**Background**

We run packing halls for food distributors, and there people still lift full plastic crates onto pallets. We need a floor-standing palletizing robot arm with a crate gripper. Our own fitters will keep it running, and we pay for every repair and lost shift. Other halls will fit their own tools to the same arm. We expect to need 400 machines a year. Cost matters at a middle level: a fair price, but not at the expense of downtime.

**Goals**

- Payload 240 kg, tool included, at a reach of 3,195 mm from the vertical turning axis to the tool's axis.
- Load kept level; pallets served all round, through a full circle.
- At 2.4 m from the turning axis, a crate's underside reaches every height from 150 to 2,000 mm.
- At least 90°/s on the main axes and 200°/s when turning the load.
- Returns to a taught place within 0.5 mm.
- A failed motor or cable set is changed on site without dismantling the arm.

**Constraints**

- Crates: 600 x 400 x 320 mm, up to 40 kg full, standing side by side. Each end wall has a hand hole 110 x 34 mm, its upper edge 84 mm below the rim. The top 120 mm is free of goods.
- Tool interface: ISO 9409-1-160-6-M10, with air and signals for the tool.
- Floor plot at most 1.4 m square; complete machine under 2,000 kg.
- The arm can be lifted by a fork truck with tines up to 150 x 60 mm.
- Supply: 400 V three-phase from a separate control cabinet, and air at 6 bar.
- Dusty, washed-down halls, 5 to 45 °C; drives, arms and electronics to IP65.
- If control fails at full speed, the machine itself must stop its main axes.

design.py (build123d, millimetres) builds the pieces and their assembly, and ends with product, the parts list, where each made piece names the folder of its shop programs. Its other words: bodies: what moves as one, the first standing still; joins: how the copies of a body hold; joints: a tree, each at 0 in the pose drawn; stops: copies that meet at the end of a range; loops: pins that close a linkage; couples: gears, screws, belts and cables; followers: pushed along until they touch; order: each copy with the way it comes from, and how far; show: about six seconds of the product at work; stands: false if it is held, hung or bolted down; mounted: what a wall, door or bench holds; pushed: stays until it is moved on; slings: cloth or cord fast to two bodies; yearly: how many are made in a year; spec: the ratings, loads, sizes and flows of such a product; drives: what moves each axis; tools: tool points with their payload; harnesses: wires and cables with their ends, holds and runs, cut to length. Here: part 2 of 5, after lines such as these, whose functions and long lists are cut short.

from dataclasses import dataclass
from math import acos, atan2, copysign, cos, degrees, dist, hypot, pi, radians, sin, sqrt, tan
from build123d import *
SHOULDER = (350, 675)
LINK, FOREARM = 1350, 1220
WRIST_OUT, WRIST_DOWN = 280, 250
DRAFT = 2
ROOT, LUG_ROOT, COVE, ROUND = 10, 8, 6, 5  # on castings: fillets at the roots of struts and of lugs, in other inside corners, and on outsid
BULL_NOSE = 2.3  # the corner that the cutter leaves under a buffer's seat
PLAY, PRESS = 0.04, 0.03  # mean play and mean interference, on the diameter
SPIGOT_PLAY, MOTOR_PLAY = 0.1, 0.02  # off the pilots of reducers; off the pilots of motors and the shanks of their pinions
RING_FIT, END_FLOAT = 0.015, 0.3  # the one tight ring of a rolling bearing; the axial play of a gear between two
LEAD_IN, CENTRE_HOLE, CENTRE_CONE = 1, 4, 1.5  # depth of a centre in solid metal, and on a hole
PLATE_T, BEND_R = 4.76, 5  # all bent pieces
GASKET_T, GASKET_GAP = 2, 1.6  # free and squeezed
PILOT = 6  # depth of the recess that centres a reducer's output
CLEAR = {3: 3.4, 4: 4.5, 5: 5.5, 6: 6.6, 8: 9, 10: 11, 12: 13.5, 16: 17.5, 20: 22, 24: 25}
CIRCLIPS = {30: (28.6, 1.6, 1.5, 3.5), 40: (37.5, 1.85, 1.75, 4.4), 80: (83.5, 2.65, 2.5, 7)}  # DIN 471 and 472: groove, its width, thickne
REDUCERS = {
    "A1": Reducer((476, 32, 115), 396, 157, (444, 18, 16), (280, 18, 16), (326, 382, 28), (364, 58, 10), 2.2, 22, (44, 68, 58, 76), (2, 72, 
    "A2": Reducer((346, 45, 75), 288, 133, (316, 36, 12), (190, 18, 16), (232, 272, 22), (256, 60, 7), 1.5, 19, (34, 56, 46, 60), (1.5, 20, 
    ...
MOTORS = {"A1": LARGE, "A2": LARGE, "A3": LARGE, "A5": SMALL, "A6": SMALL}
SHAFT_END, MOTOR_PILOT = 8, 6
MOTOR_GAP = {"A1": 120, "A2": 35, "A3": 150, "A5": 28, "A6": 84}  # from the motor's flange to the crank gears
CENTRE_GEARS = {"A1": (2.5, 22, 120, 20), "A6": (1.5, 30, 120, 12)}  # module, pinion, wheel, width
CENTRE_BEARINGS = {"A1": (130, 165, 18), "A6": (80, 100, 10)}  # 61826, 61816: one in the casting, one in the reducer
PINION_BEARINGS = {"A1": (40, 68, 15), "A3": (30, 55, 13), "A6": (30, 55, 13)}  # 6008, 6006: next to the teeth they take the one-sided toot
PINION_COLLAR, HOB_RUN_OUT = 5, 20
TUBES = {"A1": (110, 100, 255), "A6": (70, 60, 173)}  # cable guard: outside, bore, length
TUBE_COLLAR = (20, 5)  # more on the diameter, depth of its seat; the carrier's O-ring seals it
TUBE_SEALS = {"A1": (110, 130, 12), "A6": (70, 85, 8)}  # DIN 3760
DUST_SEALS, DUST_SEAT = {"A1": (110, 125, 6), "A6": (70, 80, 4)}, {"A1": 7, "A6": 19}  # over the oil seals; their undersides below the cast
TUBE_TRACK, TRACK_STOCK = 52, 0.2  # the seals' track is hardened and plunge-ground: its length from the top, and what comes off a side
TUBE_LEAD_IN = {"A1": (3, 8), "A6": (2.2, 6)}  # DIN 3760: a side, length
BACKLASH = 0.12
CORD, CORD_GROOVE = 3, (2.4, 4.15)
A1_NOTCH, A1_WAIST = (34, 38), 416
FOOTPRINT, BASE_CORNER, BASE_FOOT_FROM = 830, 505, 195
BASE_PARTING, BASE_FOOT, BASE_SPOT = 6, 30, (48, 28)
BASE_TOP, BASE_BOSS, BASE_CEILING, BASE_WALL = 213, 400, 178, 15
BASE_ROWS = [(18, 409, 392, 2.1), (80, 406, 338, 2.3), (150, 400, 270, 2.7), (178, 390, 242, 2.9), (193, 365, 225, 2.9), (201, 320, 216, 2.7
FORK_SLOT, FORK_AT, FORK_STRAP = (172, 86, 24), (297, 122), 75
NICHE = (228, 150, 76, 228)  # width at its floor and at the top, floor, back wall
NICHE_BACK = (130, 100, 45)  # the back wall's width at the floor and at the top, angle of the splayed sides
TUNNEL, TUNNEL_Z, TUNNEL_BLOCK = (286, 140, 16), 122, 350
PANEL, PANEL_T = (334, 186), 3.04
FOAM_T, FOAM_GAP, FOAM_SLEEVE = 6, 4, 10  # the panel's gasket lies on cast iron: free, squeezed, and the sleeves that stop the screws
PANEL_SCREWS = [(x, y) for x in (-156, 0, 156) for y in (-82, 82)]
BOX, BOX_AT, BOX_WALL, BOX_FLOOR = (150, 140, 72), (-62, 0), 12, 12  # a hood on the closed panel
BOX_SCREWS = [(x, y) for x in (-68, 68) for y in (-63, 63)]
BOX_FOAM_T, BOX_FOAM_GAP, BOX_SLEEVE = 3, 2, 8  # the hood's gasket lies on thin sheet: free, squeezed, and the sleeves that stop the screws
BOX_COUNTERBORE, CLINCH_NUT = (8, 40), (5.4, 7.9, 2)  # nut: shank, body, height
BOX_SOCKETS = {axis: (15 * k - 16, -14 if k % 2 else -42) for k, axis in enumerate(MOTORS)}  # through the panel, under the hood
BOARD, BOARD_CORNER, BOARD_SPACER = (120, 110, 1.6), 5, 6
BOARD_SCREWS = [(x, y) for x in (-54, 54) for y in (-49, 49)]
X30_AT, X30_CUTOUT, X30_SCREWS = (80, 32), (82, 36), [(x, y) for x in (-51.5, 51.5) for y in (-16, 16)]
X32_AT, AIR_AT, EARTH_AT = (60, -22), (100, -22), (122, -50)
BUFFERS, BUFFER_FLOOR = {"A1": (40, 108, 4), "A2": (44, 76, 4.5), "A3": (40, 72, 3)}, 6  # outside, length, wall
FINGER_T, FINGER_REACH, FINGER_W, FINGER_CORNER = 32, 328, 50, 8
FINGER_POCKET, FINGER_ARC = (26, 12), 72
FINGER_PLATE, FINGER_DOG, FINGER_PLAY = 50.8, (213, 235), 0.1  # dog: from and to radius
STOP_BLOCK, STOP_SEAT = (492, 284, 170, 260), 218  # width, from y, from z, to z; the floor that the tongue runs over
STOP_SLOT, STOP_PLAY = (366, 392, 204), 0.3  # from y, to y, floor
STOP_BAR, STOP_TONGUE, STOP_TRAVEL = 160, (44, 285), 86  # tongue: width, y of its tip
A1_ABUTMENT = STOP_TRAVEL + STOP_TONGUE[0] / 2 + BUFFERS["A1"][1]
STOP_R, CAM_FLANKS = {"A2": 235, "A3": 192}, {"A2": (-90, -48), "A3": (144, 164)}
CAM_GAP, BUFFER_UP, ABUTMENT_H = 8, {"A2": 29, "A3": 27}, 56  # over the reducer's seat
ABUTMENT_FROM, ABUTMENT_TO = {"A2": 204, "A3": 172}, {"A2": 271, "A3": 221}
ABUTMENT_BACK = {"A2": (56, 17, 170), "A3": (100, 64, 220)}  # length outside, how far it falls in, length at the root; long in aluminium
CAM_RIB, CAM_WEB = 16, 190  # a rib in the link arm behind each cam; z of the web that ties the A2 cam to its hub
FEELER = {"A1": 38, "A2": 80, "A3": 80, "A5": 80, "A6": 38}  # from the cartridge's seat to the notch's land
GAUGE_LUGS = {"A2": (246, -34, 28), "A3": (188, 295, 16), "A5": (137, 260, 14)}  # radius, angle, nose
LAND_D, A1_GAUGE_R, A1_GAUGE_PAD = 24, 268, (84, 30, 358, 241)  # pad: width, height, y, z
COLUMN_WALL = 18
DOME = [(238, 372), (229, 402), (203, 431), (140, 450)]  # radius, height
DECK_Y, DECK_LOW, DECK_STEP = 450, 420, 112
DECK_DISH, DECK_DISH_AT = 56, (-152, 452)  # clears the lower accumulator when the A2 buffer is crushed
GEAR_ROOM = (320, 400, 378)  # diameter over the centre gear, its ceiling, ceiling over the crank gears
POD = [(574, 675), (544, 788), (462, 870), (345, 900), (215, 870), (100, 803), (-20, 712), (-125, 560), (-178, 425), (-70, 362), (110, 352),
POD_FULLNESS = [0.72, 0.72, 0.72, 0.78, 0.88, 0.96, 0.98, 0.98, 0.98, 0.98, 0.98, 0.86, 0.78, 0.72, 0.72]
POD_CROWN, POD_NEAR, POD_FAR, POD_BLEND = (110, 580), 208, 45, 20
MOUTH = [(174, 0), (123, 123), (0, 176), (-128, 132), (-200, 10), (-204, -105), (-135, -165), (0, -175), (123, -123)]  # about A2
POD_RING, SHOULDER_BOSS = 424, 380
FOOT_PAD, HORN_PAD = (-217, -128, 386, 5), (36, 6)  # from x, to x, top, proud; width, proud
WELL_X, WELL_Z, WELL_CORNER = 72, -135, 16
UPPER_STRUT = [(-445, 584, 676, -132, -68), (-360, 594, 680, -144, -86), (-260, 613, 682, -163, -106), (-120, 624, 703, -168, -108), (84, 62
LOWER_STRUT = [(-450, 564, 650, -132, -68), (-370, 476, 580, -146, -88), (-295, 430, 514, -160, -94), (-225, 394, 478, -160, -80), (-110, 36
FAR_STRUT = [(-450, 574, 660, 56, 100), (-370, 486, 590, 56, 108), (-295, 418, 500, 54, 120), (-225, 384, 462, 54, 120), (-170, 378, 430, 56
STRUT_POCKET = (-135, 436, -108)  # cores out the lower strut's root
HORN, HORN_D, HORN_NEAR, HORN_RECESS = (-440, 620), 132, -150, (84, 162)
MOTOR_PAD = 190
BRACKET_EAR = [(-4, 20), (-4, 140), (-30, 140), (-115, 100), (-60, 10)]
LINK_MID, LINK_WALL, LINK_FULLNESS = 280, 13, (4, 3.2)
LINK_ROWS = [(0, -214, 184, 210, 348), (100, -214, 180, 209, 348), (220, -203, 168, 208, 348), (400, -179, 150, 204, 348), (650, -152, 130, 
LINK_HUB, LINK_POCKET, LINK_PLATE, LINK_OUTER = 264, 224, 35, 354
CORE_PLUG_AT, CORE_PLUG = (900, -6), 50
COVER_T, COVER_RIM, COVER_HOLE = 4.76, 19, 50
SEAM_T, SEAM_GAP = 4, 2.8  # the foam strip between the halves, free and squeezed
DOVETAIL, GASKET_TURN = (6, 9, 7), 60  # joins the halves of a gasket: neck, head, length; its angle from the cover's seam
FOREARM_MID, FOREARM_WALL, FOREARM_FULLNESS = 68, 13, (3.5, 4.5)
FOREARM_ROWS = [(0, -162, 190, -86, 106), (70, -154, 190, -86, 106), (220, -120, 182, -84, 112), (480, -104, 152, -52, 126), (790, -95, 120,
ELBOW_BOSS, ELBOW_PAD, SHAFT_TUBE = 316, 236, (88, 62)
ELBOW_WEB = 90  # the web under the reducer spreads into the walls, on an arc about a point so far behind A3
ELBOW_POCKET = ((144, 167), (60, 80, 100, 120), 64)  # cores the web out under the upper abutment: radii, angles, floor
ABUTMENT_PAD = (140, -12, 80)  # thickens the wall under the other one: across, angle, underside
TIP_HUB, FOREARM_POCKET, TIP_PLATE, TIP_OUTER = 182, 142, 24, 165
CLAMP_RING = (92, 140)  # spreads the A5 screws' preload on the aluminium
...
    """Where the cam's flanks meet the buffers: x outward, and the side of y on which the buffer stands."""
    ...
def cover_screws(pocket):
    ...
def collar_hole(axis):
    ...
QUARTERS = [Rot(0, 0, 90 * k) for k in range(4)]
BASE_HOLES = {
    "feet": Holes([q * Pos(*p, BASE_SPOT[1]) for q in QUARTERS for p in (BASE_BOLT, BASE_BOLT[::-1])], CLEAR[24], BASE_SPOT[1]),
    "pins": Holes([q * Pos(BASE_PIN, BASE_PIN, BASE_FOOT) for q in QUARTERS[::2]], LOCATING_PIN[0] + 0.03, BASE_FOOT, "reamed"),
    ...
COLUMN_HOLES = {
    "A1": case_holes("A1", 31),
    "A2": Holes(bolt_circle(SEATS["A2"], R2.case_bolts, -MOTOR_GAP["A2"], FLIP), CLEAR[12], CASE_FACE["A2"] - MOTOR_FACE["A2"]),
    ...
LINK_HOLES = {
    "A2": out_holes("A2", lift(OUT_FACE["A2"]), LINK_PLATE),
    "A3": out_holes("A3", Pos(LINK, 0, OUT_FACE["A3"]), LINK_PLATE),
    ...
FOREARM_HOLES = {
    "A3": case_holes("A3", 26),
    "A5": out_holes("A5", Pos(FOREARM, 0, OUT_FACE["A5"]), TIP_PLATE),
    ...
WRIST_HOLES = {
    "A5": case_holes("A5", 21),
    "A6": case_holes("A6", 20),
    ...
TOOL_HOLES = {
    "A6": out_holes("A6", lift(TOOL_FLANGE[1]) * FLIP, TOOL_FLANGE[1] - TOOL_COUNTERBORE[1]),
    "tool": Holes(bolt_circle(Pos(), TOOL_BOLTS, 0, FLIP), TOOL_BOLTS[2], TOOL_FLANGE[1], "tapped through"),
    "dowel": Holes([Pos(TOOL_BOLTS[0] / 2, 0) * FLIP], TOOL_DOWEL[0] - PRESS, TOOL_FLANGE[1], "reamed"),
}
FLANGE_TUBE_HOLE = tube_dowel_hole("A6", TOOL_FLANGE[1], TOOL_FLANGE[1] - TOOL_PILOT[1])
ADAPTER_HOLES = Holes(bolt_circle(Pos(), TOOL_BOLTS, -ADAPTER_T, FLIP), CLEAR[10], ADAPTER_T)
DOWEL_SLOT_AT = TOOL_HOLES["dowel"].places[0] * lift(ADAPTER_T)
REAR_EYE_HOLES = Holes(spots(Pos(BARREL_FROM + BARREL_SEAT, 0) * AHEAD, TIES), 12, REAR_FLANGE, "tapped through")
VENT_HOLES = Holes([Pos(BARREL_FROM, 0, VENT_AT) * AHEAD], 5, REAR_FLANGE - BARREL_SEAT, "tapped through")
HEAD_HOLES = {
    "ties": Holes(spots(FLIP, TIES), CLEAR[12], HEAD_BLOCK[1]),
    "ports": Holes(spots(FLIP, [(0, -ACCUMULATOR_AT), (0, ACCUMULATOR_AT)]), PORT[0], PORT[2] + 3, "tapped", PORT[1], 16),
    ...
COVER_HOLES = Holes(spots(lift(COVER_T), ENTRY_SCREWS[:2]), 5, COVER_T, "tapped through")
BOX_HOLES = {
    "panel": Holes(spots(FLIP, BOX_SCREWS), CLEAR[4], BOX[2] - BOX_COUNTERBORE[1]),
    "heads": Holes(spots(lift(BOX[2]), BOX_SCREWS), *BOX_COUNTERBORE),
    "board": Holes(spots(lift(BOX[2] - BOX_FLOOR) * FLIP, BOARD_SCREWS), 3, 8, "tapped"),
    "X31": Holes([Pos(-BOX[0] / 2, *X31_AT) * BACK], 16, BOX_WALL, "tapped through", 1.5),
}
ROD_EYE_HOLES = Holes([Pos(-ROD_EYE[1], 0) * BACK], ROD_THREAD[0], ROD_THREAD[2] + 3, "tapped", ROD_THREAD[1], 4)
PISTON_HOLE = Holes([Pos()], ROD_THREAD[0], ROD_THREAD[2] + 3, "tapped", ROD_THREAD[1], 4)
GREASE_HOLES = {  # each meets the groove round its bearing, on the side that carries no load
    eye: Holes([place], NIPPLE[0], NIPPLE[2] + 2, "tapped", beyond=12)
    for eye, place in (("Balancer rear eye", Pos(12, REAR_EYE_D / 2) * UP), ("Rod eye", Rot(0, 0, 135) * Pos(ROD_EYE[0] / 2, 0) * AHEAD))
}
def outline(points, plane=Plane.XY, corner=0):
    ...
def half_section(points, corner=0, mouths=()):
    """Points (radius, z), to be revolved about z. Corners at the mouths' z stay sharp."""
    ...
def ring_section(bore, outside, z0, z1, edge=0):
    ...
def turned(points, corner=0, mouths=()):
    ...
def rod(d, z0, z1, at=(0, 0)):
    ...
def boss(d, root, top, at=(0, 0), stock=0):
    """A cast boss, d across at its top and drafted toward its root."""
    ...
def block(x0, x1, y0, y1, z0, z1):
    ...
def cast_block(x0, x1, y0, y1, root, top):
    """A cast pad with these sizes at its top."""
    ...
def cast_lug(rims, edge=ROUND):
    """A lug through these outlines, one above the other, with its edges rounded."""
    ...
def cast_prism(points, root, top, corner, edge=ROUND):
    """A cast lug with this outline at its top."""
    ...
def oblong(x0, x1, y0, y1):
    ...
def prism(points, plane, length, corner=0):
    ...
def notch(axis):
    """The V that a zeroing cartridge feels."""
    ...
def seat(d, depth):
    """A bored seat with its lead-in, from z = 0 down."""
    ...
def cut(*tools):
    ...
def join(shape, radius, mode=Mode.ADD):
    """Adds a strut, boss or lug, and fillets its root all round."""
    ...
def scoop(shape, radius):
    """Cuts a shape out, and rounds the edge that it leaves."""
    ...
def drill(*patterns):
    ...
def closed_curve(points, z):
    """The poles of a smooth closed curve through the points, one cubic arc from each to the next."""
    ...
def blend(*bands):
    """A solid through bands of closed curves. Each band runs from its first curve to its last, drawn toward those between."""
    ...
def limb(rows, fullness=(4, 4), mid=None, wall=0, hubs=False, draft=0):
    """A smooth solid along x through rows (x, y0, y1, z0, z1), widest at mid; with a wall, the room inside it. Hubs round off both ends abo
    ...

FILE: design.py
def gear_outline(module, teeth, z=0):
    """Involute teeth of 20 degrees, one of them on the x axis."""
    pitch = module * teeth / 2
    base, root, tip = pitch * cos(radians(20)), pitch - 1.25 * module, pitch + module
    involute = lambda r: tan(a := acos(min(base / r, 1))) - a
    half = lambda r: degrees((pi * module / 2 - BACKLASH) / (2 * pitch) + involute(pitch) - involute(r))
    low = max(base, root)
    radii = [root, pitch, tip] if teeth > 40 else sorted({root, *(low + (tip - low) * k / 4 for k in range(5))})
    flank = [(r, -half(r)) for r in radii] + [(r, half(r)) for r in radii[::-1]]
    return Face(Wire.make_polygon([(*polar(r, a + 360 * k / teeth), z) for k in range(teeth) for r, a in flank]))


def fold(flange, t, y0, y1):
    """The bend that begins at x = 0 and runs from y0 to y1, and the flange that it stands up; the flange is drawn flat, from x = 0."""
    bend = Solid.revolve(Face(Wire.make_polygon([(0, y0, 0), (0, y1, 0), (0, y1, t), (0, y0, t)])), 90, Axis((0, 0, BEND_R + t), (0, -1, 0)))
    return [bend, Pos(BEND_R + t, 0, BEND_R + t) * BACK * Solid.extrude(flange.face(), (0, 0, t))]


# ================================================================ castings
# Each has a skin and cored rooms; with stock, they are those of the casting before it is machined.
# A low boss is drawn tall, filleted, and then cut to its height. Pads under 8 high get R3 of fillet wax on the pattern; they are drawn sharp
def base_cone(wall=0):
    rows = [(z, -a, a, -b, b, n, n) for z, a, b, n in (BASE_ROWS[:4] if wall else BASE_ROWS)]
    if wall:
        rows[0] = (BASE_PARTING, *rows[0][1:])
    return Plane((0, 0, 0), x_dir=(0, 0, 1), z_dir=(0, 1, 0)) * limb(rows, mid=0, wall=wall)


def base_foot(grow, z):
    a, b, c = BASE_FOOT_FROM - grow, FOOTPRINT / 2 + grow, BASE_CORNER + grow
    e = sqrt(c * c - b * b)
    return Wire([*Wire.make_polygon([(e, b, z), (a, b, z), (a, 300, z), (300, a, z), (b, a, z), (b, e, z)], close=False).edges(), Edge.make_three_point_arc((b, e, z), (*polar(c, 45), z), (e, b, z))])


def base_flange(stock):
    """The outline of the rim and the four feet, and the soles under them."""
    r = FOOTPRINT / 2 - 1
    with BuildSketch() as plan:
        Circle(r)
        add([q * Face(base_foot(0, 0)) for q in QUARTERS])
        fillet(plan.vertices().filter_by(lambda v: abs(hypot(v.X, v.Y) - r) < 0.01 and abs(v.Y) > 1), 2 * ROOT)
    rim = lift(BASE_PARTING) * plan.wire()
    sole = Solid.make_loft([base_foot(-1, -stock), base_foot(-0.5, BASE_PARTING)], True)
    with BuildPart() as part:
        add(Solid.make_loft([rim, lift(2 * BASE_FOOT) * rim.offset_2d(-2)], True))
        add([q * sole for q in QUARTERS])
        add(block(-STOP_BLOCK[0] / 2, STOP_BLOCK[0] / 2, 0, FOOTPRINT / 2 + 1, BASE_PARTING, 2 * BASE_FOOT))
    return part.part


def fork_slot():
    (w, h, corner), (x, z) = FORK_SLOT, FORK_AT
    half = [(x + w / 2, FORK_STRAP), (x + w / 2 + 36, FORK_STRAP + 45), (x + w / 2 + 36, 370), (x - w / 2, 370)]
    return cast_lug([outline(half + [(a, -b) for a, b in half[::-1]], Plane.XY.offset(z + up), 40).wire() for up in (-h / 2, h / 2)], corner)


def base_skin(stock=0):
    (width, start, under, top), rear = STOP_BLOCK, FOOTPRINT / 2
    with BuildPart() as part:
        add(base_cone())
        for opening in (fork_slot(), QUARTERS[2] * fork_slot(), base_niche()):
            scoop(opening, 4)
        join(rod(1.5 * FOOTPRINT, -10, BASE_FOOT), ROOT)
        join(boss(BASE_BOSS, BASE_CEILING, BASE_TOP + PILOT, stock=20), ROOT)
        join(cast_prism(oblong(-TUNNEL_BLOCK / 2, TUNNEL_BLOCK / 2, 20, rear + 90), 0, BASE_TOP + 2, 30), ROOT - 1)  # cable tunnel
        join(cast_prism(oblong(-width / 2, width / 2, start, rear + 20), under, top + 10, 8), LUG_ROOT)  # housing of the trailing stop
        cut(rod(2 * FOOTPRINT, -20, BASE_FOOT + 20) - base_flange(stock))
        cut(rod(BASE_BOSS + 20, BASE_TOP + PILOT + stock, top - 10), rod(2 * FOOTPRINT, top + stock, 2 * top))
        cut(block(-width / 2 - 20, width / 2 + 20, rear, FOOTPRINT, -20, 2 * top))  # a core forms the panel's seat
        if stock:
            cut(cast_prism(oblong(5 - A1_ABUTMENT, A1_ABUTMENT - 5, start - 30, STOP_SLOT[1] - 5), top + 20, STOP_SEAT + stock, 8))
        add(LANDS["A1"] * boss(LAND_D, -10, 0, stock=stock))
    return part.part


def base_rooms(stock=0):
    (w, h, _), (x, z) = FORK_SLOT, FORK_AT
    with BuildPart() as room:
        add(base_cone(BASE_WALL))
        fillet(room.faces().sort_by(Axis.Z)[-1].edges(), ROOT)
        jacket = prism(oblong(x - w / 2 - BASE_WALL, FOOTPRINT, z - h / 2 - BASE_WALL, 2 * BASE_TOP), Plane.XZ.offset(-FOOTPRINT), 2 * FOOTPRINT, ROOT)
        for wall in (jacket, QUARTERS[2] * jacket, base_niche(BASE_WALL)):
            scoop(wall, COVE)
        with BuildSketch(Plane(PANEL_SEAT)):
            RectangleRounded(*TUNNEL)
        extrude(amount=BASE_BOSS / 2 + BASE_WALL - FOOTPRINT / 2)
        if stock:
            cut(rod(R1.out_bolts[0] + 40, BASE_CEILING - stock, BASE_TOP))
        add(rod(TUBES["A1"][1] + 4 - 2 * stock, BASE_CEILING - 10, BASE_TOP + 2 * PILOT))
    return [room.part]


def base_niche(wall=0):
    """With a wall, the iron round it."""
    (*wide, floor, back), (*narrow, splay) = NICHE, NICHE_BACK
    halves = [[(a / 2 + wall / 2, wall - back), (b / 2 + wall, wall - back - (b - a + wall) / 2 * tan(radians(splay))), (b / 2 + wall, -back - 180)] for a, b in zip(narrow, wide)]
    return cast_lug([outline(half + [(-x, y) for x, y in half[::-1]], Plane.XY.offset(z), 18 + wall).wire() for half, z in zip(halves, (floor - wall, BASE_TOP + 12))], 12 + wall)


def make_base():
    with BuildPart() as part:
        add(base_skin())
        cut(*base_rooms())
        cut(lift(BASE_TOP + PILOT) * seat(R1.out_d, PILOT))
        cut(lift(BASE_TOP) * seat(TUBES["A1"][0] + TUBE_COLLAR[0], TUBE_COLLAR[1]))
        cut(*(p * rod(BASE_SPOT[0], 0, 4) for p in BASE_HOLES["feet"].places))
        (y0, y1, floor), (_, start, _, top) = STOP_SLOT, STOP_BLOCK
        cut(prism(oblong(-A1_ABUTMENT, A1_ABUTMENT, STOP_SEAT, top + 10), Plane.XZ.offset(-y1), y1 - start + 9, BULL_NOSE), notch("A1"))
        cut(block(-STOP_BLOCK[0], STOP_BLOCK[0], y0, y1, floor, STOP_BLOCK[3]))
        drill(*BASE_HOLES.values())
    return part.part


def pod(wall=0):
    """The shoulder's bulb: crowned on the motor's side, drafted on the reducer's. With a wall, the room inside it."""
    cx, cy = POD_CROWN
    depth, far = POD_NEAR - wall, POD_FAR - wall

    def ring(z, inset, share=lambda full: 1):
        scales = [share(full) * (1 - (wall + inset) / dist(p, POD_CROWN)) for p, full in zip(POD, POD_FULLNESS)]
        return closed_curve([(cx + (x - cx) * f, cy + (y - cy) * f) for (x, y), f in zip(POD, scales)], z)

    crown = [ring(-1, 0), ring(-0.88 * depth - 1, 8), ring(-depth, 8, lambda full: full), ring(-depth, 8, lambda full: 0.05)]
    return blend([ring(far, 14), ring(far, 2), ring(0.044 * depth - 1, -0.4), crown[0]], crown)


def pod_mouth(*ends):
    """The opening for the A2 motor, between two (scale, z)."""
    return Pos(*SHOULDER) * blend([closed_curve([(x * f, y * f) for x, y in MOUTH], z) for f, z in ends])


def column_foot(stock=0):
    with BuildPart() as part:
        with BuildSketch(Plane.ZY):
            with BuildLine():
                Polyline(DOME[-1], (0, DECK_Y), (0, CASE_FACE["A1"] - stock), (DOME[0][0], CASE_FACE["A1"] - stock), DOME[0])
                Spline(*DOME, tangents=((0, 1), (-1, 0)))
            make_face()
        revolve(axis=Axis.Y)
    return part.part


def gauge_lug(axis, widest):
    """A round-nosed lug for a zeroing cartridge; it spreads into the hub."""
    (at, angle, nose), low = GAUGE_LUGS[axis], LAND_Z[axis] - FEELER[axis]

    def rim(r, z):
        apex, root = at + 2 * r, at - 2.7 * nose - r
        half = (apex - root) * tan(radians(30))
        return outline([(apex, 0), (root, half), (root, -half)], Plane.XY.offset(z), r).wire()

    return PIVOTS[axis][0] * Rot(0, 0, angle) * cast_lug([rim(nose / 2 + 6, low), rim(nose + 2, widest), rim(nose, min(low + 60, CASE_FACE[axis] - 8))], 3)


def abutments(axis, parting):
    """The two blocks that back an axis's buffers, as cast; they grow out of the reducer's boss."""
    r, face, inner = STOP_R[axis], BUFFERS[axis][1] - 3, ABUTMENT_FROM[axis] - 40
    back, fall, root = ABUTMENT_BACK[axis]
    points = [(ABUTMENT_TO[axis], face), (ABUTMENT_TO[axis] - fall, face + back), polar(inner + 12, degrees((face + root) / r)), (sqrt(inner**2 - face**2), face)]
    return [plane * cast_prism([(x, side * y) for x, y in points[::side]], parting - 8, CASE_FACE[axis] + ABUTMENT_H, 10, 8) for plane, side in stop_planes(axis)]


def top_boss(axis, d, stock):
    """Cuts a reducer's boss to its height, with a shallow run-out for the face mill in front of the abutments."""
    r, rim, z = d / 2, ABUTMENT_FROM[axis], CASE_FACE[axis]
    cut(PIVOTS[axis][0] * turned([(0, z + 8), (r - 6, z + 8), (r + 3, z - 1), (rim, z - 1), (rim + 4, z + 110), (0, z + 110)], COVE))
    cut(PIVOTS[axis][0] * rod(d + 8, z + stock, z + 10))


def face_abutments(axis):
    z, face, inner = CASE_FACE[axis], BUFFERS[axis][1], ABUTMENT_FROM[axis] - 30
    cut(*(plane * prism(oblong(side * (face - 19), side * face, z, z + 2 * ABUTMENT_H), Plane.YZ.offset(inner), STOP_R[axis] + 50 - inner, BULL_NOSE) for plane, side in stop_planes(axis)))


def motor_pad():
    with BuildPart() as part:
        for z, size in ((-30, (MOTOR_PAD, MOTOR_PAD)), (36, (MOTOR_PAD, MOTOR_PAD)), (MOTOR_GAP["A1"] + 10, (96, 120))):
            with BuildSketch(Plane.XY.offset(z)):
                RectangleRounded(*size, 24)
        loft(ruled=True)
        fillet(part.edges().group_by(Axis.Z)[2], 2 * ROOT)
    return MOTOR_SEATS["A1"] * part.part


def column_skin(stock=0):
    r = HORN_D / 2
    horn = turned([(0, HORN_NEAR), (r, HORN_NEAR), (r + 4, -30), (r - 12, 10), (r - 14, 112), (42, 122), (40, HORN_FACE + 12), (0, HORN_FACE + 12)], 8)
    with BuildPart() as part:
        add(pod())
        scoop(pod_mouth((1, MOTOR_FACE["A2"] - 20), (1.02, -POD_NEAR - 20)), ROUND)
        scoop(prism(oblong(WELL_Z, 200, -400, WELL_X), Plane.ZX, 1000, WELL_CORNER), ROUND)
        join(column_foot(stock), POD_BLEND)
        scoop(prism(oblong(DECK_LOW, 600, DECK_STEP, 400), Plane.YZ.offset(-400), 800, WELL_CORNER), ROUND)  # room for the counterbalance
        join(motor_pad(), WELL_CORNER)
        join(limb(UPPER_STRUT), ROOT + 2)
        join(Pos(*HORN) * Rot(0, 0, 150) * (horn - rod(HORN_D, HORN_FACE + stock, HORN_FACE + 20)), ROOT + 2)
        for rows in (LOWER_STRUT, FAR_STRUT):
            join(limb(rows), ROOT)
        for half, z in ((MOTOR_PAD / 2 + 6, 4), (MOTOR_PAD / 2 + 1, stock)):
            cut(MOTOR_SEATS["A1"] * prism(oblong(-half, half, -half, half), Plane.XY.offset(-40), 40 - z, 20))
        with Locations((*DECK_DISH_AT, BALANCER_Z)):
            Sphere(DECK_DISH, mode=Mode.SUBTRACT)
        join(boss(SHOULDER_BOSS, 10, CASE_FACE["A2"], SHOULDER, 90), ROOT + 2)
        for lug in abutments("A2", 0):
            join(lug, LUG_ROOT)
        top_boss("A2", SHOULDER_BOSS, stock)
        join(gauge_lug("A2", 0), COVE)
        width, high, y, z = A1_GAUGE_PAD
        add(cast_block(-width / 2, width / 2, y - high / 2, y + high / 2, z - 20, z + stock))
        x0, x1, top, proud = FOOT_PAD
        add(cast_block(x0, x1, 300, top, -60, -DOME[0][0]) & UP * rod(2 * (DOME[0][0] + proud), CASE_FACE["A1"] - stock, DECK_Y))
        width, proud = HORN_PAD
        add(Pos(*HORN) * cast_block(-width / 2, width / 2, r - 12, r + proud, -40, HORN_NEAR + 10))
        join(BRACKET_SEAT * cast_lug([outline(BRACKET_EAR, Plane.XY.offset(PLATE_T + z), 8).wire() for z in (0, 28)], 3), COVE)
    return part.part


def column_rooms(stock=0):
    floor = MOTOR_FACE["A2"]
    with BuildPart() as shoulder:
        add(pod(COLUMN_WALL))
        x, z = WELL_X + COLUMN_WALL, WELL_Z - COLUMN_WALL
        scoop(UP * QUARTERS[2] * turned([(0, 300), (DOME[0][0] + 8, 300), (DOME[0][0] + 8, DECK_LOW), (135, DECK_LOW + 2), (108, DECK_Y + 5), (0, DECK_Y + 5)], 30), COVE)
        scoop(prism([(200, -400), (200, x), (z, x), (z, -40), (-400, -40), (-400, -400)], Plane.ZX, 1000, ROOT + 2), ROUND)
        scoop(Pos(*SHOULDER) * turned([(0, floor + 3), (R2.flange[0] / 2, floor + 3), (POD_RING / 2, 12), (POD_RING / 2, 100), (0, 100)], ROOT), ROUND)
        cut(rod(R2.case_bolts[0] + 22, floor - stock, 0, SHOULDER))
    top = CASE_FACE["A1"] - stock
    gears = UP * turned([(0, top), (R1.spigot / 2 - 4, top), (R1.spigot / 2 - 5, GEAR_ROOM[2] - 4), (R1.spigot / 2 - 12, GEAR_ROOM[2]), (GEAR_ROOM[0] / 2 + 6, GEAR_ROOM[2] + 4), (GEAR_ROOM[0] / 2 - 4, GEAR_ROOM[1]),
                         (TUBES["A1"][0] / 2 + 4, GEAR_ROOM[1]), (TUBES["A1"][0] / 2 + 4, DECK_Y - 5), (DUST_SEALS["A1"][1] / 2 + 1.5, DECK_Y), (DUST_SEALS["A1"][1] / 2 + 4, DECK_Y + 12), (0, DECK_Y + 12)], ROUND, (top, DECK_Y - 5, DECK_Y))
    r, web = PINION_BORE["A1"] / 2, PINION_SHOULDER["A1"]
    gears += MOTOR_SEATS["A1"] * turned([(0, 28), (60, 28), (68, 38), (56, web - 26), (r + 2, web - 22), (r - 3, web - 17), (r - 3, web), (r + 12, web), (r + 2, MOTOR_GAP["A1"]), (0, MOTOR_GAP["A1"])], 4, (web,))
    gears += Pos(*STRUT_POCKET) * DOWN * turned([(0, 0), (18, 0), (26, 10), (22, 70), (0, 70)], ROUND)
    d, deep = HORN_RECESS
    return [shoulder.part, gears, gear_room("A2", stock), Pos(*HORN, HORN_NEAR) * turned([(0, 0), (d / 2, 0), (d / 2 - 6, deep), (0, deep)], COVE, (0,))]


def gear_room(axis, stock):
    """The cast room round a reducer's crank gears, inside its spigot's seat."""
    r = REDUCERS[axis]
    a, top = r.spigot / 2 - 2, r.flange[1] + stock
    return SEATS[axis] * turned(oblong(0, a, -5, top), 4, (top,))


def drive_seats(axis):
    """Bores for a reducer's spigot, the motor's pilot and O-ring, and the pinion or its bearing; on a hollow axis also for the centre bearing and the tube's two seals. All are H7."""
    r, motor, pilot = REDUCERS[axis], MOTOR_SEATS[axis], MOTORS[axis].pilot
    with BuildPart(mode=Mode.PRIVATE) as bores:
        add(SEATS[axis] * lift(r.flange[1]) * seat(r.spigot, SEAT_DEPTH[axis]))
        add(motor * rod(pilot + 2 * CORD_GROOVE[1], 0, CORD_GROOVE[0]))
        add(motor * lift(CORD_GROOVE[0]) * FLIP * seat(pilot, MOTOR_PILOT + 1 - CORD_GROOVE[0]))
        if axis in CENTRE_GEARS:
            (bore, outside, width), ceiling = CENTRE_BEARINGS[axis], SEATS[axis] * lift(GEAR_CEILING[axis])
            add(motor * lift(MOTOR_PILOT + 1) * FLIP * seat(PINION_BORE[axis], PINION_SHOULDER[axis] - MOTOR_PILOT))
            add(ceiling * seat(outside, width + END_FLOAT))
            add(ceiling * rod((bore + outside) / 2, -width - 1, 0))  # clear of the inner ring
            add(ceiling * lift(-width - 1) * seat(TUBE_SEALS[axis][1], TUBE_SEALS[axis][2] + 1))
            dust = DUST_SEALS[axis][1]
            add(UP * rod(dust, GEAR_ROOM[1], DECK_Y) if axis == "A1" else TUBE_MOUTHS[axis] * seat(dust, DUST_SEAT[axis]))
        else:
            add(motor * rod(PINION_BORE[axis], 0, MOTOR_GAP[axis]))
    cut(bores.part)


def make_column():
    with BuildPart() as part:
        add(column_skin())
        for room in column_rooms():
            cut(room)
        drive_seats("A1")
        drive_seats("A2")
        face_abutments("A2")
        cut(Pos(*HORN, HORN_FACE) * seat(EYE_BEARING[0], HORN_SEAT))
        drill(*COLUMN_HOLES.values())
    return part.part


LINK_HUBS = [((0, 0), "A2"), ((LINK, 0), "A3")]
CORE_PLUG_Z = LINK_ROWS[5][3] - 4


def stop_cam(axis):
    """A wall along the buffers' circle, which takes their force lengthwise."""
    r, (first, last), tip = STOP_R[axis], CAM_FLANKS[axis], LAND_Z[axis]

    def rim(z):
        grow, inner = (z - tip) * tan(radians(DRAFT)), r - 30 - 25 * (z - tip) / (LINK_MID - tip)
        horn = [(inner, -degrees(grow / inner)), (r + 26 + grow, -degrees(grow / r)), (r + 26 + grow, 7)]
        corners = [*((a, first + b) for a, b in horn), *((a, last - b) for a, b in horn[::-1]), (inner, (first + last) / 2)]
        return outline([polar(*corner) for corner in corners], Plane.XY.offset(z), 8).wire()

    return PIVOTS[axis][1] * cast_lug([rim(tip - 10), rim(LINK_MID + ROUND)])


def link_skin(stock=0):
    r, head = CRANK_LUG / 2, PIN_HEAD[0] / 2 + 8
    crank = turned([(0, CRANK_FACE - 30), (r - 15, CRANK_FACE - 30), (r - 13, CRANK_FACE + 4), (r - 2, CRANK_FACE + 26), (r, LINK_MID), (r - 1, CRANK_LUG_TOP + 4), (0, CRANK_LUG_TOP + 4)], 12)
    with BuildPart() as part:
        add(limb(LINK_ROWS, LINK_FULLNESS, LINK_MID, hubs=True))
        join(Pos(*CRANK_PIN) * Rot(0, 0, CRANK_ANGLE) * crank, ROOT)
        for at, axis in LINK_HUBS:
            join(boss(LINK_HUB, LINK_MID, OUT_FACE[axis] - PILOT, at, 10), LUG_ROOT)
            join(boss(LINK_HUB, LINK_MID, LINK_OUTER, at, 10), ROUND)
            join(stop_cam(axis), COVE)
        first, last = CAM_FLANKS["A2"]
        join(cast_prism([polar(a, b) for a, b in oblong(LINK_POCKET / 2, STOP_R["A2"], first + 4, last - 4)], LINK_MID - 20, CAM_WEB, 8), ROUND)
        cut(Pos(*CRANK_PIN) * turned([(0, CRANK_LUG_TOP + 3), (head, CRANK_LUG_TOP + 3), (head + 3, LINK_OUTER + 20), (0, LINK_OUTER + 20)], ROUND))
        join(boss(CORE_PLUG + 14, LINK_MID - 40, CORE_PLUG_Z, CORE_PLUG_AT), 3)
        cut(rod(CRANK_LUG, 0, CRANK_FACE - stock, CRANK_PIN))
        for at, axis in LINK_HUBS:
            cut(rod(LINK_HUB + 2, 0, OUT_FACE[axis] - PILOT - stock, at) + rod(3 * STOP_R[axis], 0, LAND_Z[axis] - stock, at), rod(LINK_HUB + 2, LINK_OUTER + stock, 400, at))
    return part.part


def link_rooms(stock=0):
    with BuildPart() as room:
        add(limb(LINK_ROWS, LINK_FULLNESS, LINK_MID, LINK_WALL, hubs=True))
        scoop(Pos(*CRANK_PIN) * Rot(0, 0, CRANK_ANGLE) * rod(CRANK_LUG, 0, 400), COVE)
        scoop(PIVOTS["A3"][1] * Rot(0, 0, sum(CAM_FLANKS["A3"]) / 2) * prism(oblong(STOP_R["A3"] - CAM_RIB, STOP_R["A3"], -150, 50), Plane.XY, 400, ROUND), COVE)
        scoop(Rot(0, 0, CAM_FLANKS["A2"][1]) * prism(oblong(STOP_R["A2"] - 60, 400, -CAM_RIB, 0), Plane.XY, 400, ROUND), COVE)
        for at, axis in LINK_HUBS:
            cut(rod(LINK_POCKET, 0, OUT_FACE[axis] + LINK_PLATE + stock, at))
            add(rod(LINK_POCKET, OUT_FACE[axis] + LINK_PLATE + stock, LINK_OUTER + stock, at))
        add(rod(CORE_PLUG, CORE_PLUG_Z, LINK_MID, CORE_PLUG_AT))
    return [room.part]


def make_link_arm():
    with BuildPart() as part:
        add(link_skin())
        cut(*link_rooms())
        for at, axis in LINK_HUBS:
            cut(Pos(*at, OUT_FACE[axis] - PILOT) * FLIP * seat(REDUCERS[axis].out_d, PILOT))
        cut(rod(PIN_HEAD[0] + 6, CRANK_LUG_TOP, LINK_OUTER, CRANK_PIN))
        cut(Pos(*CRANK_PIN, CRANK_LUG_TOP) * seat(EYE_BEARING[0], PIN_SEAT))
        cut(*map(notch, STOP_R))
        drill(*LINK_HOLES.values())
    return part.part


def forearm_skin(stock=0):
    x, y, z = TOP_CLAMP_AT
    with BuildPart() as part:
        add(limb(FOREARM_ROWS, FOREARM_FULLNESS, FOREARM_MID, hubs=True, draft=DRAFT))
        join(boss(ELBOW_PAD, 0, MOTOR_FACE["A3"], stock=stock), ROUND)
        join(Rot(0, 0, 225) * boss(ELBOW_BOSS, FOREARM_MID, CASE_FACE["A3"], stock=90), ROOT + 2)
        for lug in abutments("A3", FOREARM_MID):
            join(lug, LUG_ROOT - 1)
        top_boss("A3", ELBOW_BOSS, stock)
        join(gauge_lug("A3", FOREARM_MID - 4), 3)
        join(LANDS["A5"] * boss(LAND_D, LAND_Z["A5"] - FOREARM_MID, 0, stock=stock), COVE)
        join(boss(TIP_HUB, FOREARM_MID, OUT_FACE["A5"] - PILOT, (FOREARM, 0), stock), COVE)
        join(boss(TIP_HUB, FOREARM_MID, TIP_OUTER, (FOREARM, 0), stock), COVE)
        join(boss(TIP_HUB, FOREARM_MID, HATCH_Z, HATCH_AT, stock), 4)
        join(boss(52, -60, MOTOR_FACE["A3"], (SIDE_CLAMP_AT[0] - 8, SIDE_CLAMP_AT[1])), ROUND)
        add(cast_block(x - 28, x + 12, y - 30, y - 15 * tan(radians(DRAFT)), FOREARM_MID, z - 15))
    return part.part

def forearm_rooms(stock=0):
    near, oil = MOTOR_FACE["A3"], FOREARM_HOLES["A3 oil"].places[0].position
    with BuildPart() as room:
        add(limb(FOREARM_ROWS, FOREARM_FULLNESS, FOREARM_MID, FOREARM_WALL, hubs=True, draft=DRAFT))
        scoop(turned([(0, near - 20), (ELBOW_PAD / 2, near - 20), (ELBOW_PAD / 2 - 2, near + 30), (SHAFT_TUBE[0] / 2, near + 32), (SHAFT_TUBE[0] / 2, FOREARM_MID), (0, FOREARM_MID)], ROOT), COVE)
        scoop(Pos(-ELBOW_WEB, 0) * QUARTERS[2] * turned(oblong(0, ELBOW_BOSS / 2 - 2 + ELBOW_WEB, level("A3", -20), 200), ROOT), 4)
        d, angle, under = ABUTMENT_PAD
        scoop(Pos(*polar(STOP_R["A3"], angle)) * QUARTERS[2] * turned(oblong(0, d / 2, under, 200), ROUND), 4)
        scoop(rod(44, near, FOREARM_MID, (oil.X, oil.Y)), 4)
        (inner, outer), angles, floor = ELBOW_POCKET
        add(cast_prism([*(polar(outer, a) for a in angles), *(polar(inner, a) for a in angles[::-1])], 20, floor, 8))
        add(rod(FOREARM_POCKET, OUT_FACE["A5"] + TIP_PLATE + stock, TIP_OUTER + stock, (FOREARM, 0)))
        cut(rod(FOREARM_POCKET, 0, OUT_FACE["A5"] + TIP_PLATE + stock, (FOREARM, 0)))
        add(rod(FOREARM_POCKET, FOREARM_MID - 10, HATCH_Z + stock, HATCH_AT))
    with BuildPart() as gears:
        add(gear_room("A3", stock))
        wide, cored, neck = SHAFT_TUBE[1] / 2, PINION_BORE["A3"] / 2 - 3, PINION_SHOULDER["A3"] - PINION_BEARINGS["A3"][2]
        add(MOTOR_SEATS["A3"] * turned([(0, -stock), (wide, -stock), (wide, neck - 10), (cored, neck + 2), (cored, MOTOR_GAP["A3"]), (0, MOTOR_GAP["A3"])]))  # its cone leads the pinion's bearing in
        add(rod(20, near + 24, FOREARM_MID, (oil.X, oil.Y)))
    return [room.part, gears.part]


def make_forearm():
    with BuildPart() as part:
        add(forearm_skin())
        for room in forearm_rooms():
            cut(room)
        drive_seats("A3")
        face_abutments("A3")
        cut(notch("A5"))
        cut(Pos(FOREARM, 0, OUT_FACE["A5"] - PILOT) * FLIP * seat(R5.out_d, PILOT))
        drill(*FOREARM_HOLES.values())
    return part.part


def pot_plan(place):
    x, z = motor_offset("A6")
    with BuildSketch(Plane(place)) as plan:
        Circle(POT / 2)
        with Locations((x, -z)):
            RectangleRounded(POT_MOTOR, POT_MOTOR, 20)
        fillet(plan.vertices().filter_by(lambda v: abs(hypot(v.X, v.Y) - POT / 2) < 0.01 and v.Y > 1), 30)
    return plan.sketch


def wrist_skin(stock=0):
    near, far, r, top = MOTOR_FACE["A5"], CASE_FACE["A5"], WRIST_HUB / 2, MOTOR_FACE["A6"]
    with BuildPart() as arm:
        extrude(outline(WRIST_ARM, Plane.XY.offset(near + 4), 20), far - near - 7, dir=(0, 0, 1))
        fillet(arm.faces().sort_by(Axis.Z)[0].edges(), 12)
        fillet(arm.faces().sort_by(Axis.Z)[-1].edges(), ROUND)
    with BuildPart() as guard:  # bow that guards the cables
        with BuildSketch(Plane.XY.offset(near + 8)):
            with BuildLine(mode=Mode.PRIVATE):
                bow = CenterArc((0, 0), GUARD_R, *GUARD_ARC)
            SlotArc(bow, GUARD_W)
        extrude(amount=GUARD_W + 6)
        fillet(guard.edges().filter_by(Plane.XY), 7)
        for angle in (GUARD_ARC[0] + 5, sum(GUARD_ARC) - 5):
            join(Rot(0, 0, angle) * prism(oblong(-8, 8, near + 16, near + 27), Plane.YZ.offset(r - 6), GUARD_R - r + 6, 3), 3)
    with BuildPart() as part:
        extrude(pot_plan(WRIST_TOP), CASE_FACE["A6"] - top - 20)
        fillet(part.faces().sort_by(Axis.Y)[-1].edges(), 4)
        join(arm.part, ROOT)
        join(QUARTERS[2] * turned([(0, near - 20), (r - 8, near - 20), (r - 8, near + 1), (r, near + 9), (r + 1, far + 24), (0, far + 24)], ROOT), COVE)
        cut(rod(WRIST_HUB + 20, near - 30, near - stock), rod(WRIST_HUB + 20, far + stock, far + 30))
        cut(block(0, 500, -300, CASE_FACE["A6"] - stock, -200, 200))
        cut(prism([(-200, -126), (-100, -190), (-200, -190)], Plane.YZ, 500))  # the motor's ledge tapers off below
        join(gauge_lug("A5", near + 16), 4)
        join(guard.part, 3)
        if stock:
            pad = Face(pot_plan(WRIST_TOP * lift(-1)).wire().offset_2d(-5))
            add(Solid.extrude(pad, (0, stock + 1, 0)) - block(0, WRIST_STEP + 2, 2 * top, 0, -200, 200))
    return part.part


def wrist_rooms(stock=0):
    bottom, top, roof = R6.flange[1] + stock, -MOTOR_GAP["A6"] - stock, POT_ROOF - MOTOR_GAP["A6"]
    hub, bore = GEAR_CEILING["A6"], TUBES["A6"][0] / 2 + 2
    pot = turned([(0, bottom), (POT_ROOM / 2 + 1, bottom), (POT_ROOM / 2, roof), (POT_BOSS / 2, roof), (POT_BOSS / 2 - 2, hub), (bore, hub), (bore, top), (0, top)], COVE, (bottom, hub, top))
    pot -= rod(PINION_BORE["A6"] + 20, top, hub, motor_offset("A6"))  # boss of the pinion's bearing
    pot += rod(PINION_BORE["A6"] + 3, hub, 0, motor_offset("A6"))
    return [SEATS["A6"] * pot, gear_room("A5", stock)]


def make_wrist_housing():
    with BuildPart() as part:
        add(wrist_skin())
        cut(*wrist_rooms())
        drive_seats("A5")
        drive_seats("A6")
        cut(GAUGE_HOLDERS["A6"] * block(-50, 50, 0, WRIST_DOWN, 0, 10), block(WRIST_STEP, 500, MOTOR_FACE["A6"], 0, -200, 200))
        drill(*WRIST_HOLES.values())
    return part.part


# ================================================================ turned pieces
def circlip_groove(axis):
    """On a pinion with a bearing of its own: diameter, from z, to z."""
    bore, _, width = PINION_BEARINGS[axis]
    (d, wide, *_), z = CIRCLIPS[bore], PINION_SHOULDER[axis] - width
    return d, z - wide, z


def pinion_section(axis):
    """The shank slides into the motor's shaft, and a screw down the bore draws it onto the floor. Both mouths are 60 degree centres."""
    module, teeth, start, end = pinion_teeth(axis)
    (d, depth), (screw, _, grip, counterbore), tip = MOTORS[axis].shank, MOTORS[axis].draw, module * (teeth + 2) / 2
    shank, foot, neck = (d - MOTOR_PLAY) / 2, SHAFT_END - depth, pinion_neck(axis) / 2
    if axis in PINION_BEARINGS:
        journal, shoulder, lead = (PINION_BEARINGS[axis][0] + RING_FIT) / 2, PINION_SHOULDER[axis], circlip_groove(axis)[2] - 7
        stem = [(shank, SHAFT_END + 10), (journal - LEAD_IN, lead), (journal, lead + LEAD_IN), (journal, shoulder), (journal + 3, shoulder), (journal + 3, shoulder + PINION_COLLAR)]
    else:
        stem = [(shank, SHAFT_END + 2)]
    if axis not in CENTRE_GEARS:
        stem += [(neck, stem[-1][1]), (neck, start)]
    a, b, flare = CLEAR[screw] / 2, counterbore / 2, CENTRE_CONE * tan(radians(30))
    bore = [(b + flare, end), (b, end - CENTRE_CONE), (b, foot + grip), (a, foot + grip), (a, foot + CENTRE_CONE), (a + flare, foot)]
    return [(shank - LEAD_IN, foot), (shank, foot + LEAD_IN), *stem, (tip, start), (tip, end - LEAD_IN), (tip - LEAD_IN, end), *bore]


def pinion_neck(axis):
    """Behind the teeth, under their roots."""
    module, teeth, *_ = pinion_teeth(axis)
    return min(MOTORS[axis].shank[0] + 3, int(module * (teeth - 2.5)))


def key_seat(m):
    """The floor of the keyway in a pinion's shank."""
    return Pos(m.shank[0] / 2 - m.key[0] / 2 - 0.5, 0, SHAFT_END - m.shank[1] / 2 + 1) * AHEAD


def make_pinion(axis):
    module, teeth, start, end = pinion_teeth(axis)
    m = MOTORS[axis]
    with BuildPart() as part:
        revolve(half_section(pinion_section(axis)), Axis.Z)
        cut(rod(module * (teeth + 4), start, end) - Solid.extrude(gear_outline(module, teeth, start), (0, 0, end - start)))
        with BuildSketch(Plane(key_seat(m))):
            SlotOverall(m.key[1], m.key[0])
        extrude(amount=m.key[0], mode=Mode.SUBTRACT)
        if axis in PINION_BEARINGS:
            floor, *sides = circlip_groove(axis)
            revolve(ring_section(floor, PINION_BORE[axis], *sides), Axis.Z, mode=Mode.SUBTRACT)
    return part.part


def guard_tube_section(axis):
    (d, bore, length), (more, t), (lead, long) = TUBES[axis], TUBE_COLLAR, TUBE_LEAD_IN[axis]
    a, b, c, track = bore / 2, d / 2, (d + more - SPIGOT_PLAY) / 2, length - TUBE_TRACK
    outside = [(b + TRACK_STOCK, t - 0.1), (b + TRACK_STOCK, track), (b, track), (b, length - long), (b - lead, length)]
    return [(a + 1, 0), (c - 0.5, 0), (c, 0.5), (c, t - 0.1), *outside, (a + 1, length), (a, length - 1), (a, 1)]


def tool_flange_section():
    (d, t), (pilot, deep), e = TOOL_FLANGE, TOOL_PILOT, LEAD_IN
    bore, collar, out = TUBES["A6"][1] / 2, (TUBES["A6"][0] + TUBE_COLLAR[0]) / 2, R6.out_d / 2
    return [(pilot / 2 + e, 0), (d / 2 - e, 0), (d / 2, e), (d / 2, t + PILOT - e), (d / 2 - e, t + PILOT), (out + e, t + PILOT), (out, t + PILOT - e), (out, t), (collar, t),
            (collar, t - TUBE_COLLAR[1]), (bore, t - TUBE_COLLAR[1]), (bore, deep), (pilot / 2, deep), (pilot / 2, e)]


def adapter_section():
    r, spigot, bore, e = TOOL_BOLTS[0] / 2 + 12, (TOOL_PILOT[0] - PLAY) / 2, TUBES["A6"][1] / 2, LEAD_IN
    return [(bore + e, -ADAPTER_T), (r - e, -ADAPTER_T), (r, e - ADAPTER_T), (r, 0), (spigot, 0), (spigot, PILOT - e), (spigot - e, PILOT), (bore + e, PILOT), (bore, PILOT - e), (bore, e - ADAPTER_T)]


def barrel_section():
    (angle, lead), a, b, e = SEAL_LEAD_IN, BARREL[1] / 2, (BARREL[0] - PLAY) / 2, 0.5
    end = [(a, lead), (a + lead * tan(radians(angle)), 0), (b - e, 0), (b, e)]
    return end + [(r, BARREL_L - z) for r, z in end[::-1]]


def rod_section():
    """The piston rod, from the shoulder that the piston seats on."""
    (thread, pitch, long), r = ROD_THREAD, ROD_GROUND / 2
    end = [(0, -long), (thread / 2 - pitch * 0.75, -long), (thread / 2, pitch * 0.75 - long), (thread / 2, 0), (r - 1, 0), (r, 3)]
    return end + [(x, ROD_L - z) for x, z in end[::-1]]


def guide_bush_section():
    """It is pressed in from outside, onto the land behind the rod seal; the bellows sits on its free end."""
    (d, length), a = GUIDE_BUSH, BUSH_BORE / 2
    b = (d + PRESS) / 2
    end = [(a, 0.5), (a + 0.5, 0), (b - 0.5, 0), (b, 1)]
    return end + [(r, length - z) for r, z in end[::-1]]


def piston_section():
    """From the face that seats on the rod. Its thread is blind, so that no oil can pass along it."""
    b, (across, high) = (BARREL[1] - 0.1) / 2, PISTON_HEXAGON
    corners, back = 0.57 * across, -PISTON_L - high
    return [(0, 0), (b - 0.5, 0), (b, -0.5), (b, 0.5 - PISTON_L), (b - 0.5, -PISTON_L), (corners, -PISTON_L), (corners, back + 1.5), (across / 2 - 0.5, back), (0, back)]


def thrust_section(bore, t):
    """A disc that clamps an eye bearing's inner ring."""
    a, b, land, rim = bore / 2, EYE_SPACER[0] / 2, EYE_LAND[0] / 2, t - EYE_LAND[1]
    return [(a + 0.5, 0), (b - 0.5, 0), (b, 0.5), (b, rim), (land + 0.5, rim), (land, t), (a + 0.5, t), (a, t - 0.5), (a, 0.5)]


def pivot_pin_section():
    r, (head, high), tip = PIN_D / 2, PIN_HEAD, 0.5 - PIN_L
    return [(CLEAR[12] / 2, tip), (r - 1, tip), (r, tip + 2), (r, 0), (head / 2, 0), (head / 2, high - 1), (head / 2 - 1, high), (CLEAR[12] / 2, high)]


BARREL_L = BARREL_TO - BARREL_FROM
BARREL_GROOVE = (BARREL[0] - 2 * CORD_GROOVE[0], CORD_GROOVE[1] + BACK_UP_T)  # floor, width
BARREL_GROOVES = [BARREL_LAND, BARREL_L - BARREL_LAND - BARREL_GROOVE[1]]
PISTON_SEAL, PISTON_GROOVE_W = (49, BARREL[1], 4.2), 4.3  # ISO 7425-1: the groove is 4.2 +0.2/0
BARREL_SECTION = barrel_section()
SPACER_SECTION = thrust_section(EYE_BEARING[0] + 0.2, EYE_SPACER[1])
RETAINER_SECTION = [(6, 0), *thrust_section(12, RETAINER_T)[1:6], (6, RETAINER_T)]


def buffer_section(axis):
    (d, length, wall), e = BUFFERS[axis], 0.5
    a = d / 2 - wall
    return [(CLEAR[8] / 2, 0), (d / 2 - e, 0), (d / 2, e), (d / 2, length - e), (d / 2 - e, length), (a, length), (a, BUFFER_FLOOR), (CLEAR[8] / 2, BUFFER_FLOOR)]


def spanner_flats(across, z0, z1, count=2):
    with BuildSketch(Plane.XY.offset(z0)) as sketch:
        with PolarLocations(across, count):
            Rectangle(across, across)
    return [Solid.extrude(face, (0, 0, z1 - z0)) for face in sketch.sketch.faces()]


def revolved(points, *patterns):
    with BuildPart() as part:
        revolve(half_section(points), Axis.Z)
        if patterns:
            drill(*patterns)
    return part.part


def make_guard_tube(axis):
    (d, _, length), (width, deep) = TUBES[axis], DRIVE_SLOT
    with BuildPart() as part:
        revolve(half_section(guard_tube_section(axis)), Axis.Z)
        drill(collar_hole(axis))
        if axis == "A6":
            cut(block(-d, d, -width / 2, width / 2, length - deep, length))
    return part.part


def make_tool_flange():
    with BuildPart() as part:
        revolve(half_section(tool_flange_section()), Axis.Z)
        cut(*(p * rod(TOOL_COUNTERBORE[0], 0, TOOL_COUNTERBORE[1]) for p in TOOL_HOLES["A6"].places))
        drill(*TOOL_HOLES.values(), FLANGE_TUBE_HOLE)
        cut(notch("A6"))
    return part.part


def make_gripper_adapter():
    with BuildPart() as part:
        revolve(half_section(adapter_section()), Axis.Z)
        drill(ADAPTER_HOLES)
        with BuildSketch(Plane(DOWEL_SLOT_AT)):
            SlotOverall(*DOWEL_SLOT)
        extrude(amount=-ADAPTER_T, mode=Mode.SUBTRACT)
    return part.part


def make_barrel():
    with BuildPart() as part:
        revolve(half_section(BARREL_SECTION), Axis.Z)
        for z in BARREL_GROOVES:
            revolve(ring_section(BARREL_GROOVE[0], BARREL[0], z, z + BARREL_GROOVE[1]), Axis.Z, mode=Mode.SUBTRACT)
    return part.part


def make_piston():
    across, high = PISTON_HEXAGON
    with BuildPart() as part:
        revolve(half_section(piston_section()), Axis.Z)
        revolve(ring_section(*PISTON_SEAL[:2], -PISTON_L / 2, PISTON_GROOVE_W - PISTON_L / 2), Axis.Z, mode=Mode.SUBTRACT)
        drill(PISTON_HOLE)
        cut(*spanner_flats(across, -PISTON_L - high, -PISTON_L, 6))
    return part.part


def make_piston_rod():
    with BuildPart() as part:
        revolve(half_section(rod_section()), Axis.Z)
        for z in (-ROD_RELIEF[1], ROD_L):
            revolve(ring_section(ROD_RELIEF[0], ROD_D, z, z + ROD_RELIEF[1]), Axis.Z, mode=Mode.SUBTRACT)
        across, near, far = ROD_FLATS
        cut(*spanner_flats(across, ROD_L - far, ROD_L - near))
    return part.part


def make_guide_bush():
    return revolved(guide_bush_section())


def make_pivot_pin():
    return revolved(pivot_pin_section())


def make_eye_spacer():
    return revolved(SPACER_SECTION)


def make_retainer():
    across, high = RETAINER_FLATS
    with BuildPart() as part:
        revolve(half_section(RETAINER_SECTION), Axis.Z)
        cut(*spanner_flats(across, 0, high))
    return part.part


def make_buffer(axis):
    return revolved(buffer_section(axis))


# ================================================================ milled pieces
def eye_outline(d, width, reach):
    with BuildSketch() as sketch:
        Circle(d / 2)
        with Locations((reach / 2, 0)):
            Rectangle(abs(reach), width)
        if width < d:
            fillet(sketch.vertices().filter_by(lambda v: abs(abs(v.Y) - width / 2) < 0.01 and abs(v.X) < d / 2), 20)
    return sketch.sketch


def eye_bore():
    """The bearing lies between a shoulder and a circlip."""
    _, d, w = EYE_BEARING
    groove, wide, *_ = CIRCLIPS[d]
    cut(lift(EYE_W / 2) * seat(d - RING_FIT, (EYE_W + w) / 2))
    cut(rod(EYE_SHOULDER, -EYE_W / 2, 0), rod(groove, w / 2, w / 2 + wide))


def make_rear_eye():
    face = BARREL_FROM + BARREL_SEAT
    with BuildPart() as part:
        extrude(eye_outline(REAR_EYE_D, REAR_EYE_D, face), EYE_W / 2, both=True)
        with Locations((face - REAR_FLANGE / 2, 0)):
            Box(REAR_FLANGE, REAR_EYE_D, BLOCK_W)
        eye_bore()
        cut(Pos(face, 0) * AHEAD * seat(BARREL[0], BARREL_SEAT))
        cut(Pos(BARREL_FROM, 0) * BACK * rod(HEXAGON_RECESS[0], 0, HEXAGON_RECESS[1]))
        drill(REAR_EYE_HOLES, VENT_HOLES, GREASE_HOLES["Balancer rear eye"])
    return part.part


def make_rod_eye():
    with BuildPart() as part:
        extrude(eye_outline(ROD_EYE[0], ROD_EYE[2], -ROD_EYE[1]), EYE_W / 2, both=True)
        eye_bore()
        drill(ROD_EYE_HOLES, GREASE_HOLES["Rod eye"])
    return part.part


def make_head_block():
    with BuildPart() as part:
        with BuildSketch():
            Rectangle(BLOCK_W, HEAD_BLOCK[0])
        extrude(amount=HEAD_BLOCK[1])
        cut(FLIP * seat(BARREL[0], BARREL_SEAT))
        cut(rod(LAND_BORE, BARREL_SEAT, BUSH_Z), rod(ROD_SEAL[1], GROOVE_Z, GROOVE_Z + SEAL_GROOVE))
        cut(lift(HEAD_BLOCK[1]) * seat(GUIDE_BUSH[0], HEAD_BLOCK[1] - BUSH_Z))
        for holes in HEAD_HOLES.values():
            drill(holes)
    return part.part


def trailing_stop_outline():
    (width, tip), y0, y1 = STOP_TONGUE, STOP_SLOT[0] + STOP_PLAY, STOP_SLOT[1] - STOP_PLAY
    half = [(width / 2, tip), (width / 2, y0), (STOP_BAR / 2, y0), (STOP_BAR / 2, y1)]
    with BuildSketch() as sketch:
        add(outline(half + [(-x, y) for x, y in half[::-1]]))
        fillet(sketch.vertices().filter_by(lambda v: abs(v.X) > width or v.Y < y0 - 1), 3)
        fillet(sketch.vertices().filter_by(lambda v: abs(v.X) < width and v.Y > y0 - 1), 10)
    return lift(STOP_SLOT[2]) * sketch.sketch


def make_trailing_stop():
    with BuildPart() as part:
        extrude(trailing_stop_outline(), STOP_BLOCK[3] - STOP_PLAY - STOP_SLOT[2], dir=(0, 0, 1))
        cut(block(-STOP_BAR, STOP_BAR, 0, STOP_SLOT[0] + STOP_PLAY, 0, STOP_SEAT + STOP_PLAY))
    return part.part


def box_window():
    with BuildSketch() as sketch:
        RectangleRounded(BOX[0] - 2 * BOX_WALL, BOX[1] - 2 * BOX_WALL, 7)
    return sketch.sketch


def box_outline():
    with BuildSketch() as sketch:
        RectangleRounded(*BOX[:2], 6)
    return sketch.sketch


def make_resolver_box():
    with BuildPart() as part:
        extrude(box_outline(), BOX[2])
        extrude(box_window(), BOX[2] - BOX_FLOOR, mode=Mode.SUBTRACT)
        drill(*BOX_HOLES.values())
    return part.part


# ================================================================ sheet, plate and tube
def pierce(points, d):
    with Locations(*points):
        Circle(d / 2, mode=Mode.SUBTRACT)


def extruded(sketch, t, *patterns):
    with BuildPart() as part:
        extrude(sketch, t, dir=(0, 0, 1))
        if patterns:
            drill(*patterns)
    return part.part


def cover_outline(pocket):
    """One of a cover's two like halves; a foam strip lies in their seam."""
    with BuildSketch() as sketch:
        Circle(pocket / 2 + COVER_RIM)
        pierce(cover_screws(pocket), CLEAR[6])
        pierce([(0, 0)], COVER_HOLE)
        split(bisect_by=Plane.ZX.offset(SEAM_GAP / 2))
    return sketch.sketch


def make_cover(pocket):
    return extruded(cover_outline(pocket), COVER_T, COVER_HOLES)


def cover_gasket_outline(pocket):
    """Half a ring, with a dovetail at one end and its socket at the other."""
    (neck, head, length), middle = DOVETAIL, (pocket + COVER_RIM) / 2
    dovetail = Pos(middle, 0) * outline([(-head / 2, -length), (head / 2, -length), (neck / 2, 0), (-neck / 2, 0)])
    with BuildSketch() as sketch:
        Circle(pocket / 2 + COVER_RIM)
        pierce(cover_screws(pocket), CLEAR[6])
        pierce([(0, 0)], pocket)
        split(bisect_by=Plane.ZX)
        add(dovetail)
        add(QUARTERS[2] * dovetail, mode=Mode.SUBTRACT)
    return sketch.sketch


def make_cover_gasket(pocket):
    return extruded(cover_gasket_outline(pocket), GASKET_T)


def clamp_ring_outline():
    with BuildSketch() as sketch:
        Circle(CLAMP_RING[1] / 2)
        pierce([(0, 0)], CLAMP_RING[0])
        pierce(circle_points(*R5.out_bolts[:2]), CLEAR[R5.out_bolts[2]])
    return sketch.sketch


def make_clamp_ring():
    return extruded(clamp_ring_outline(), PLATE_T)


def panel_outline():
    with BuildSketch() as sketch:
        RectangleRounded(*PANEL, 10)
        pierce([*PANEL_SCREWS, EARTH_AT], CLEAR[6])
        pierce([X32_AT, AIR_AT], 16.3)
        with Locations(BOX_AT):
            pierce(BOX_SOCKETS.values(), 16.3)
            pierce(BOX_SCREWS, CLINCH_NUT[0])
        with Locations(X30_AT):  # heavy-duty housing, size 16 B
            RectangleRounded(*X30_CUTOUT, 2, mode=Mode.SUBTRACT)
            pierce(X30_SCREWS, CLEAR[4])
    return sketch.sketch


def make_connector_panel():
    return extruded(panel_outline(), PANEL_T)


def panel_gasket_outline():
    with BuildSketch() as sketch:
        RectangleRounded(*PANEL, 10)
        RectangleRounded(*TUNNEL, mode=Mode.SUBTRACT)
        pierce(PANEL_SCREWS, FOAM_SLEEVE)
    return sketch.sketch


def make_panel_gasket():
    return extruded(panel_gasket_outline(), FOAM_T)


def box_gasket_outline():
    with BuildSketch() as sketch:
        add(box_outline())
        add(box_window(), mode=Mode.SUBTRACT)
        pierce(BOX_SCREWS, BOX_SLEEVE)
    return sketch.sketch


def make_box_gasket():
    return extruded(box_gasket_outline(), BOX_FOAM_T)


def board_outline():
    with BuildSketch() as sketch:
        RectangleRounded(*BOARD[:2], BOARD_CORNER)
        pierce(BOARD_SCREWS, 3.2)
    return sketch.sketch


def make_resolver_board():
    return extruded(board_outline(), BOARD[2])


def finger_outline(stock=0):
    """With stock on the arc that bears on the reducer's waist."""
    inner, half, end = A1_WAIST / 2 + FINGER_PLAY - stock, FINGER_W / 2, FINGER_ARC / 2
    side = [polar(inner, end), polar(238, end), polar(241, 27), polar(248, 15), (266, half), (FINGER_REACH, half)]
    with BuildSketch() as sketch:
        with BuildLine():
            Polyline(*side, *((x, -y) for x, y in side[::-1]))
            CenterArc((0, 0), inner, -end, FINGER_ARC)
        make_face()
        fillet(sketch.vertices().filter_by(lambda v: v.X > 200), FINGER_CORNER)
    return sketch.sketch
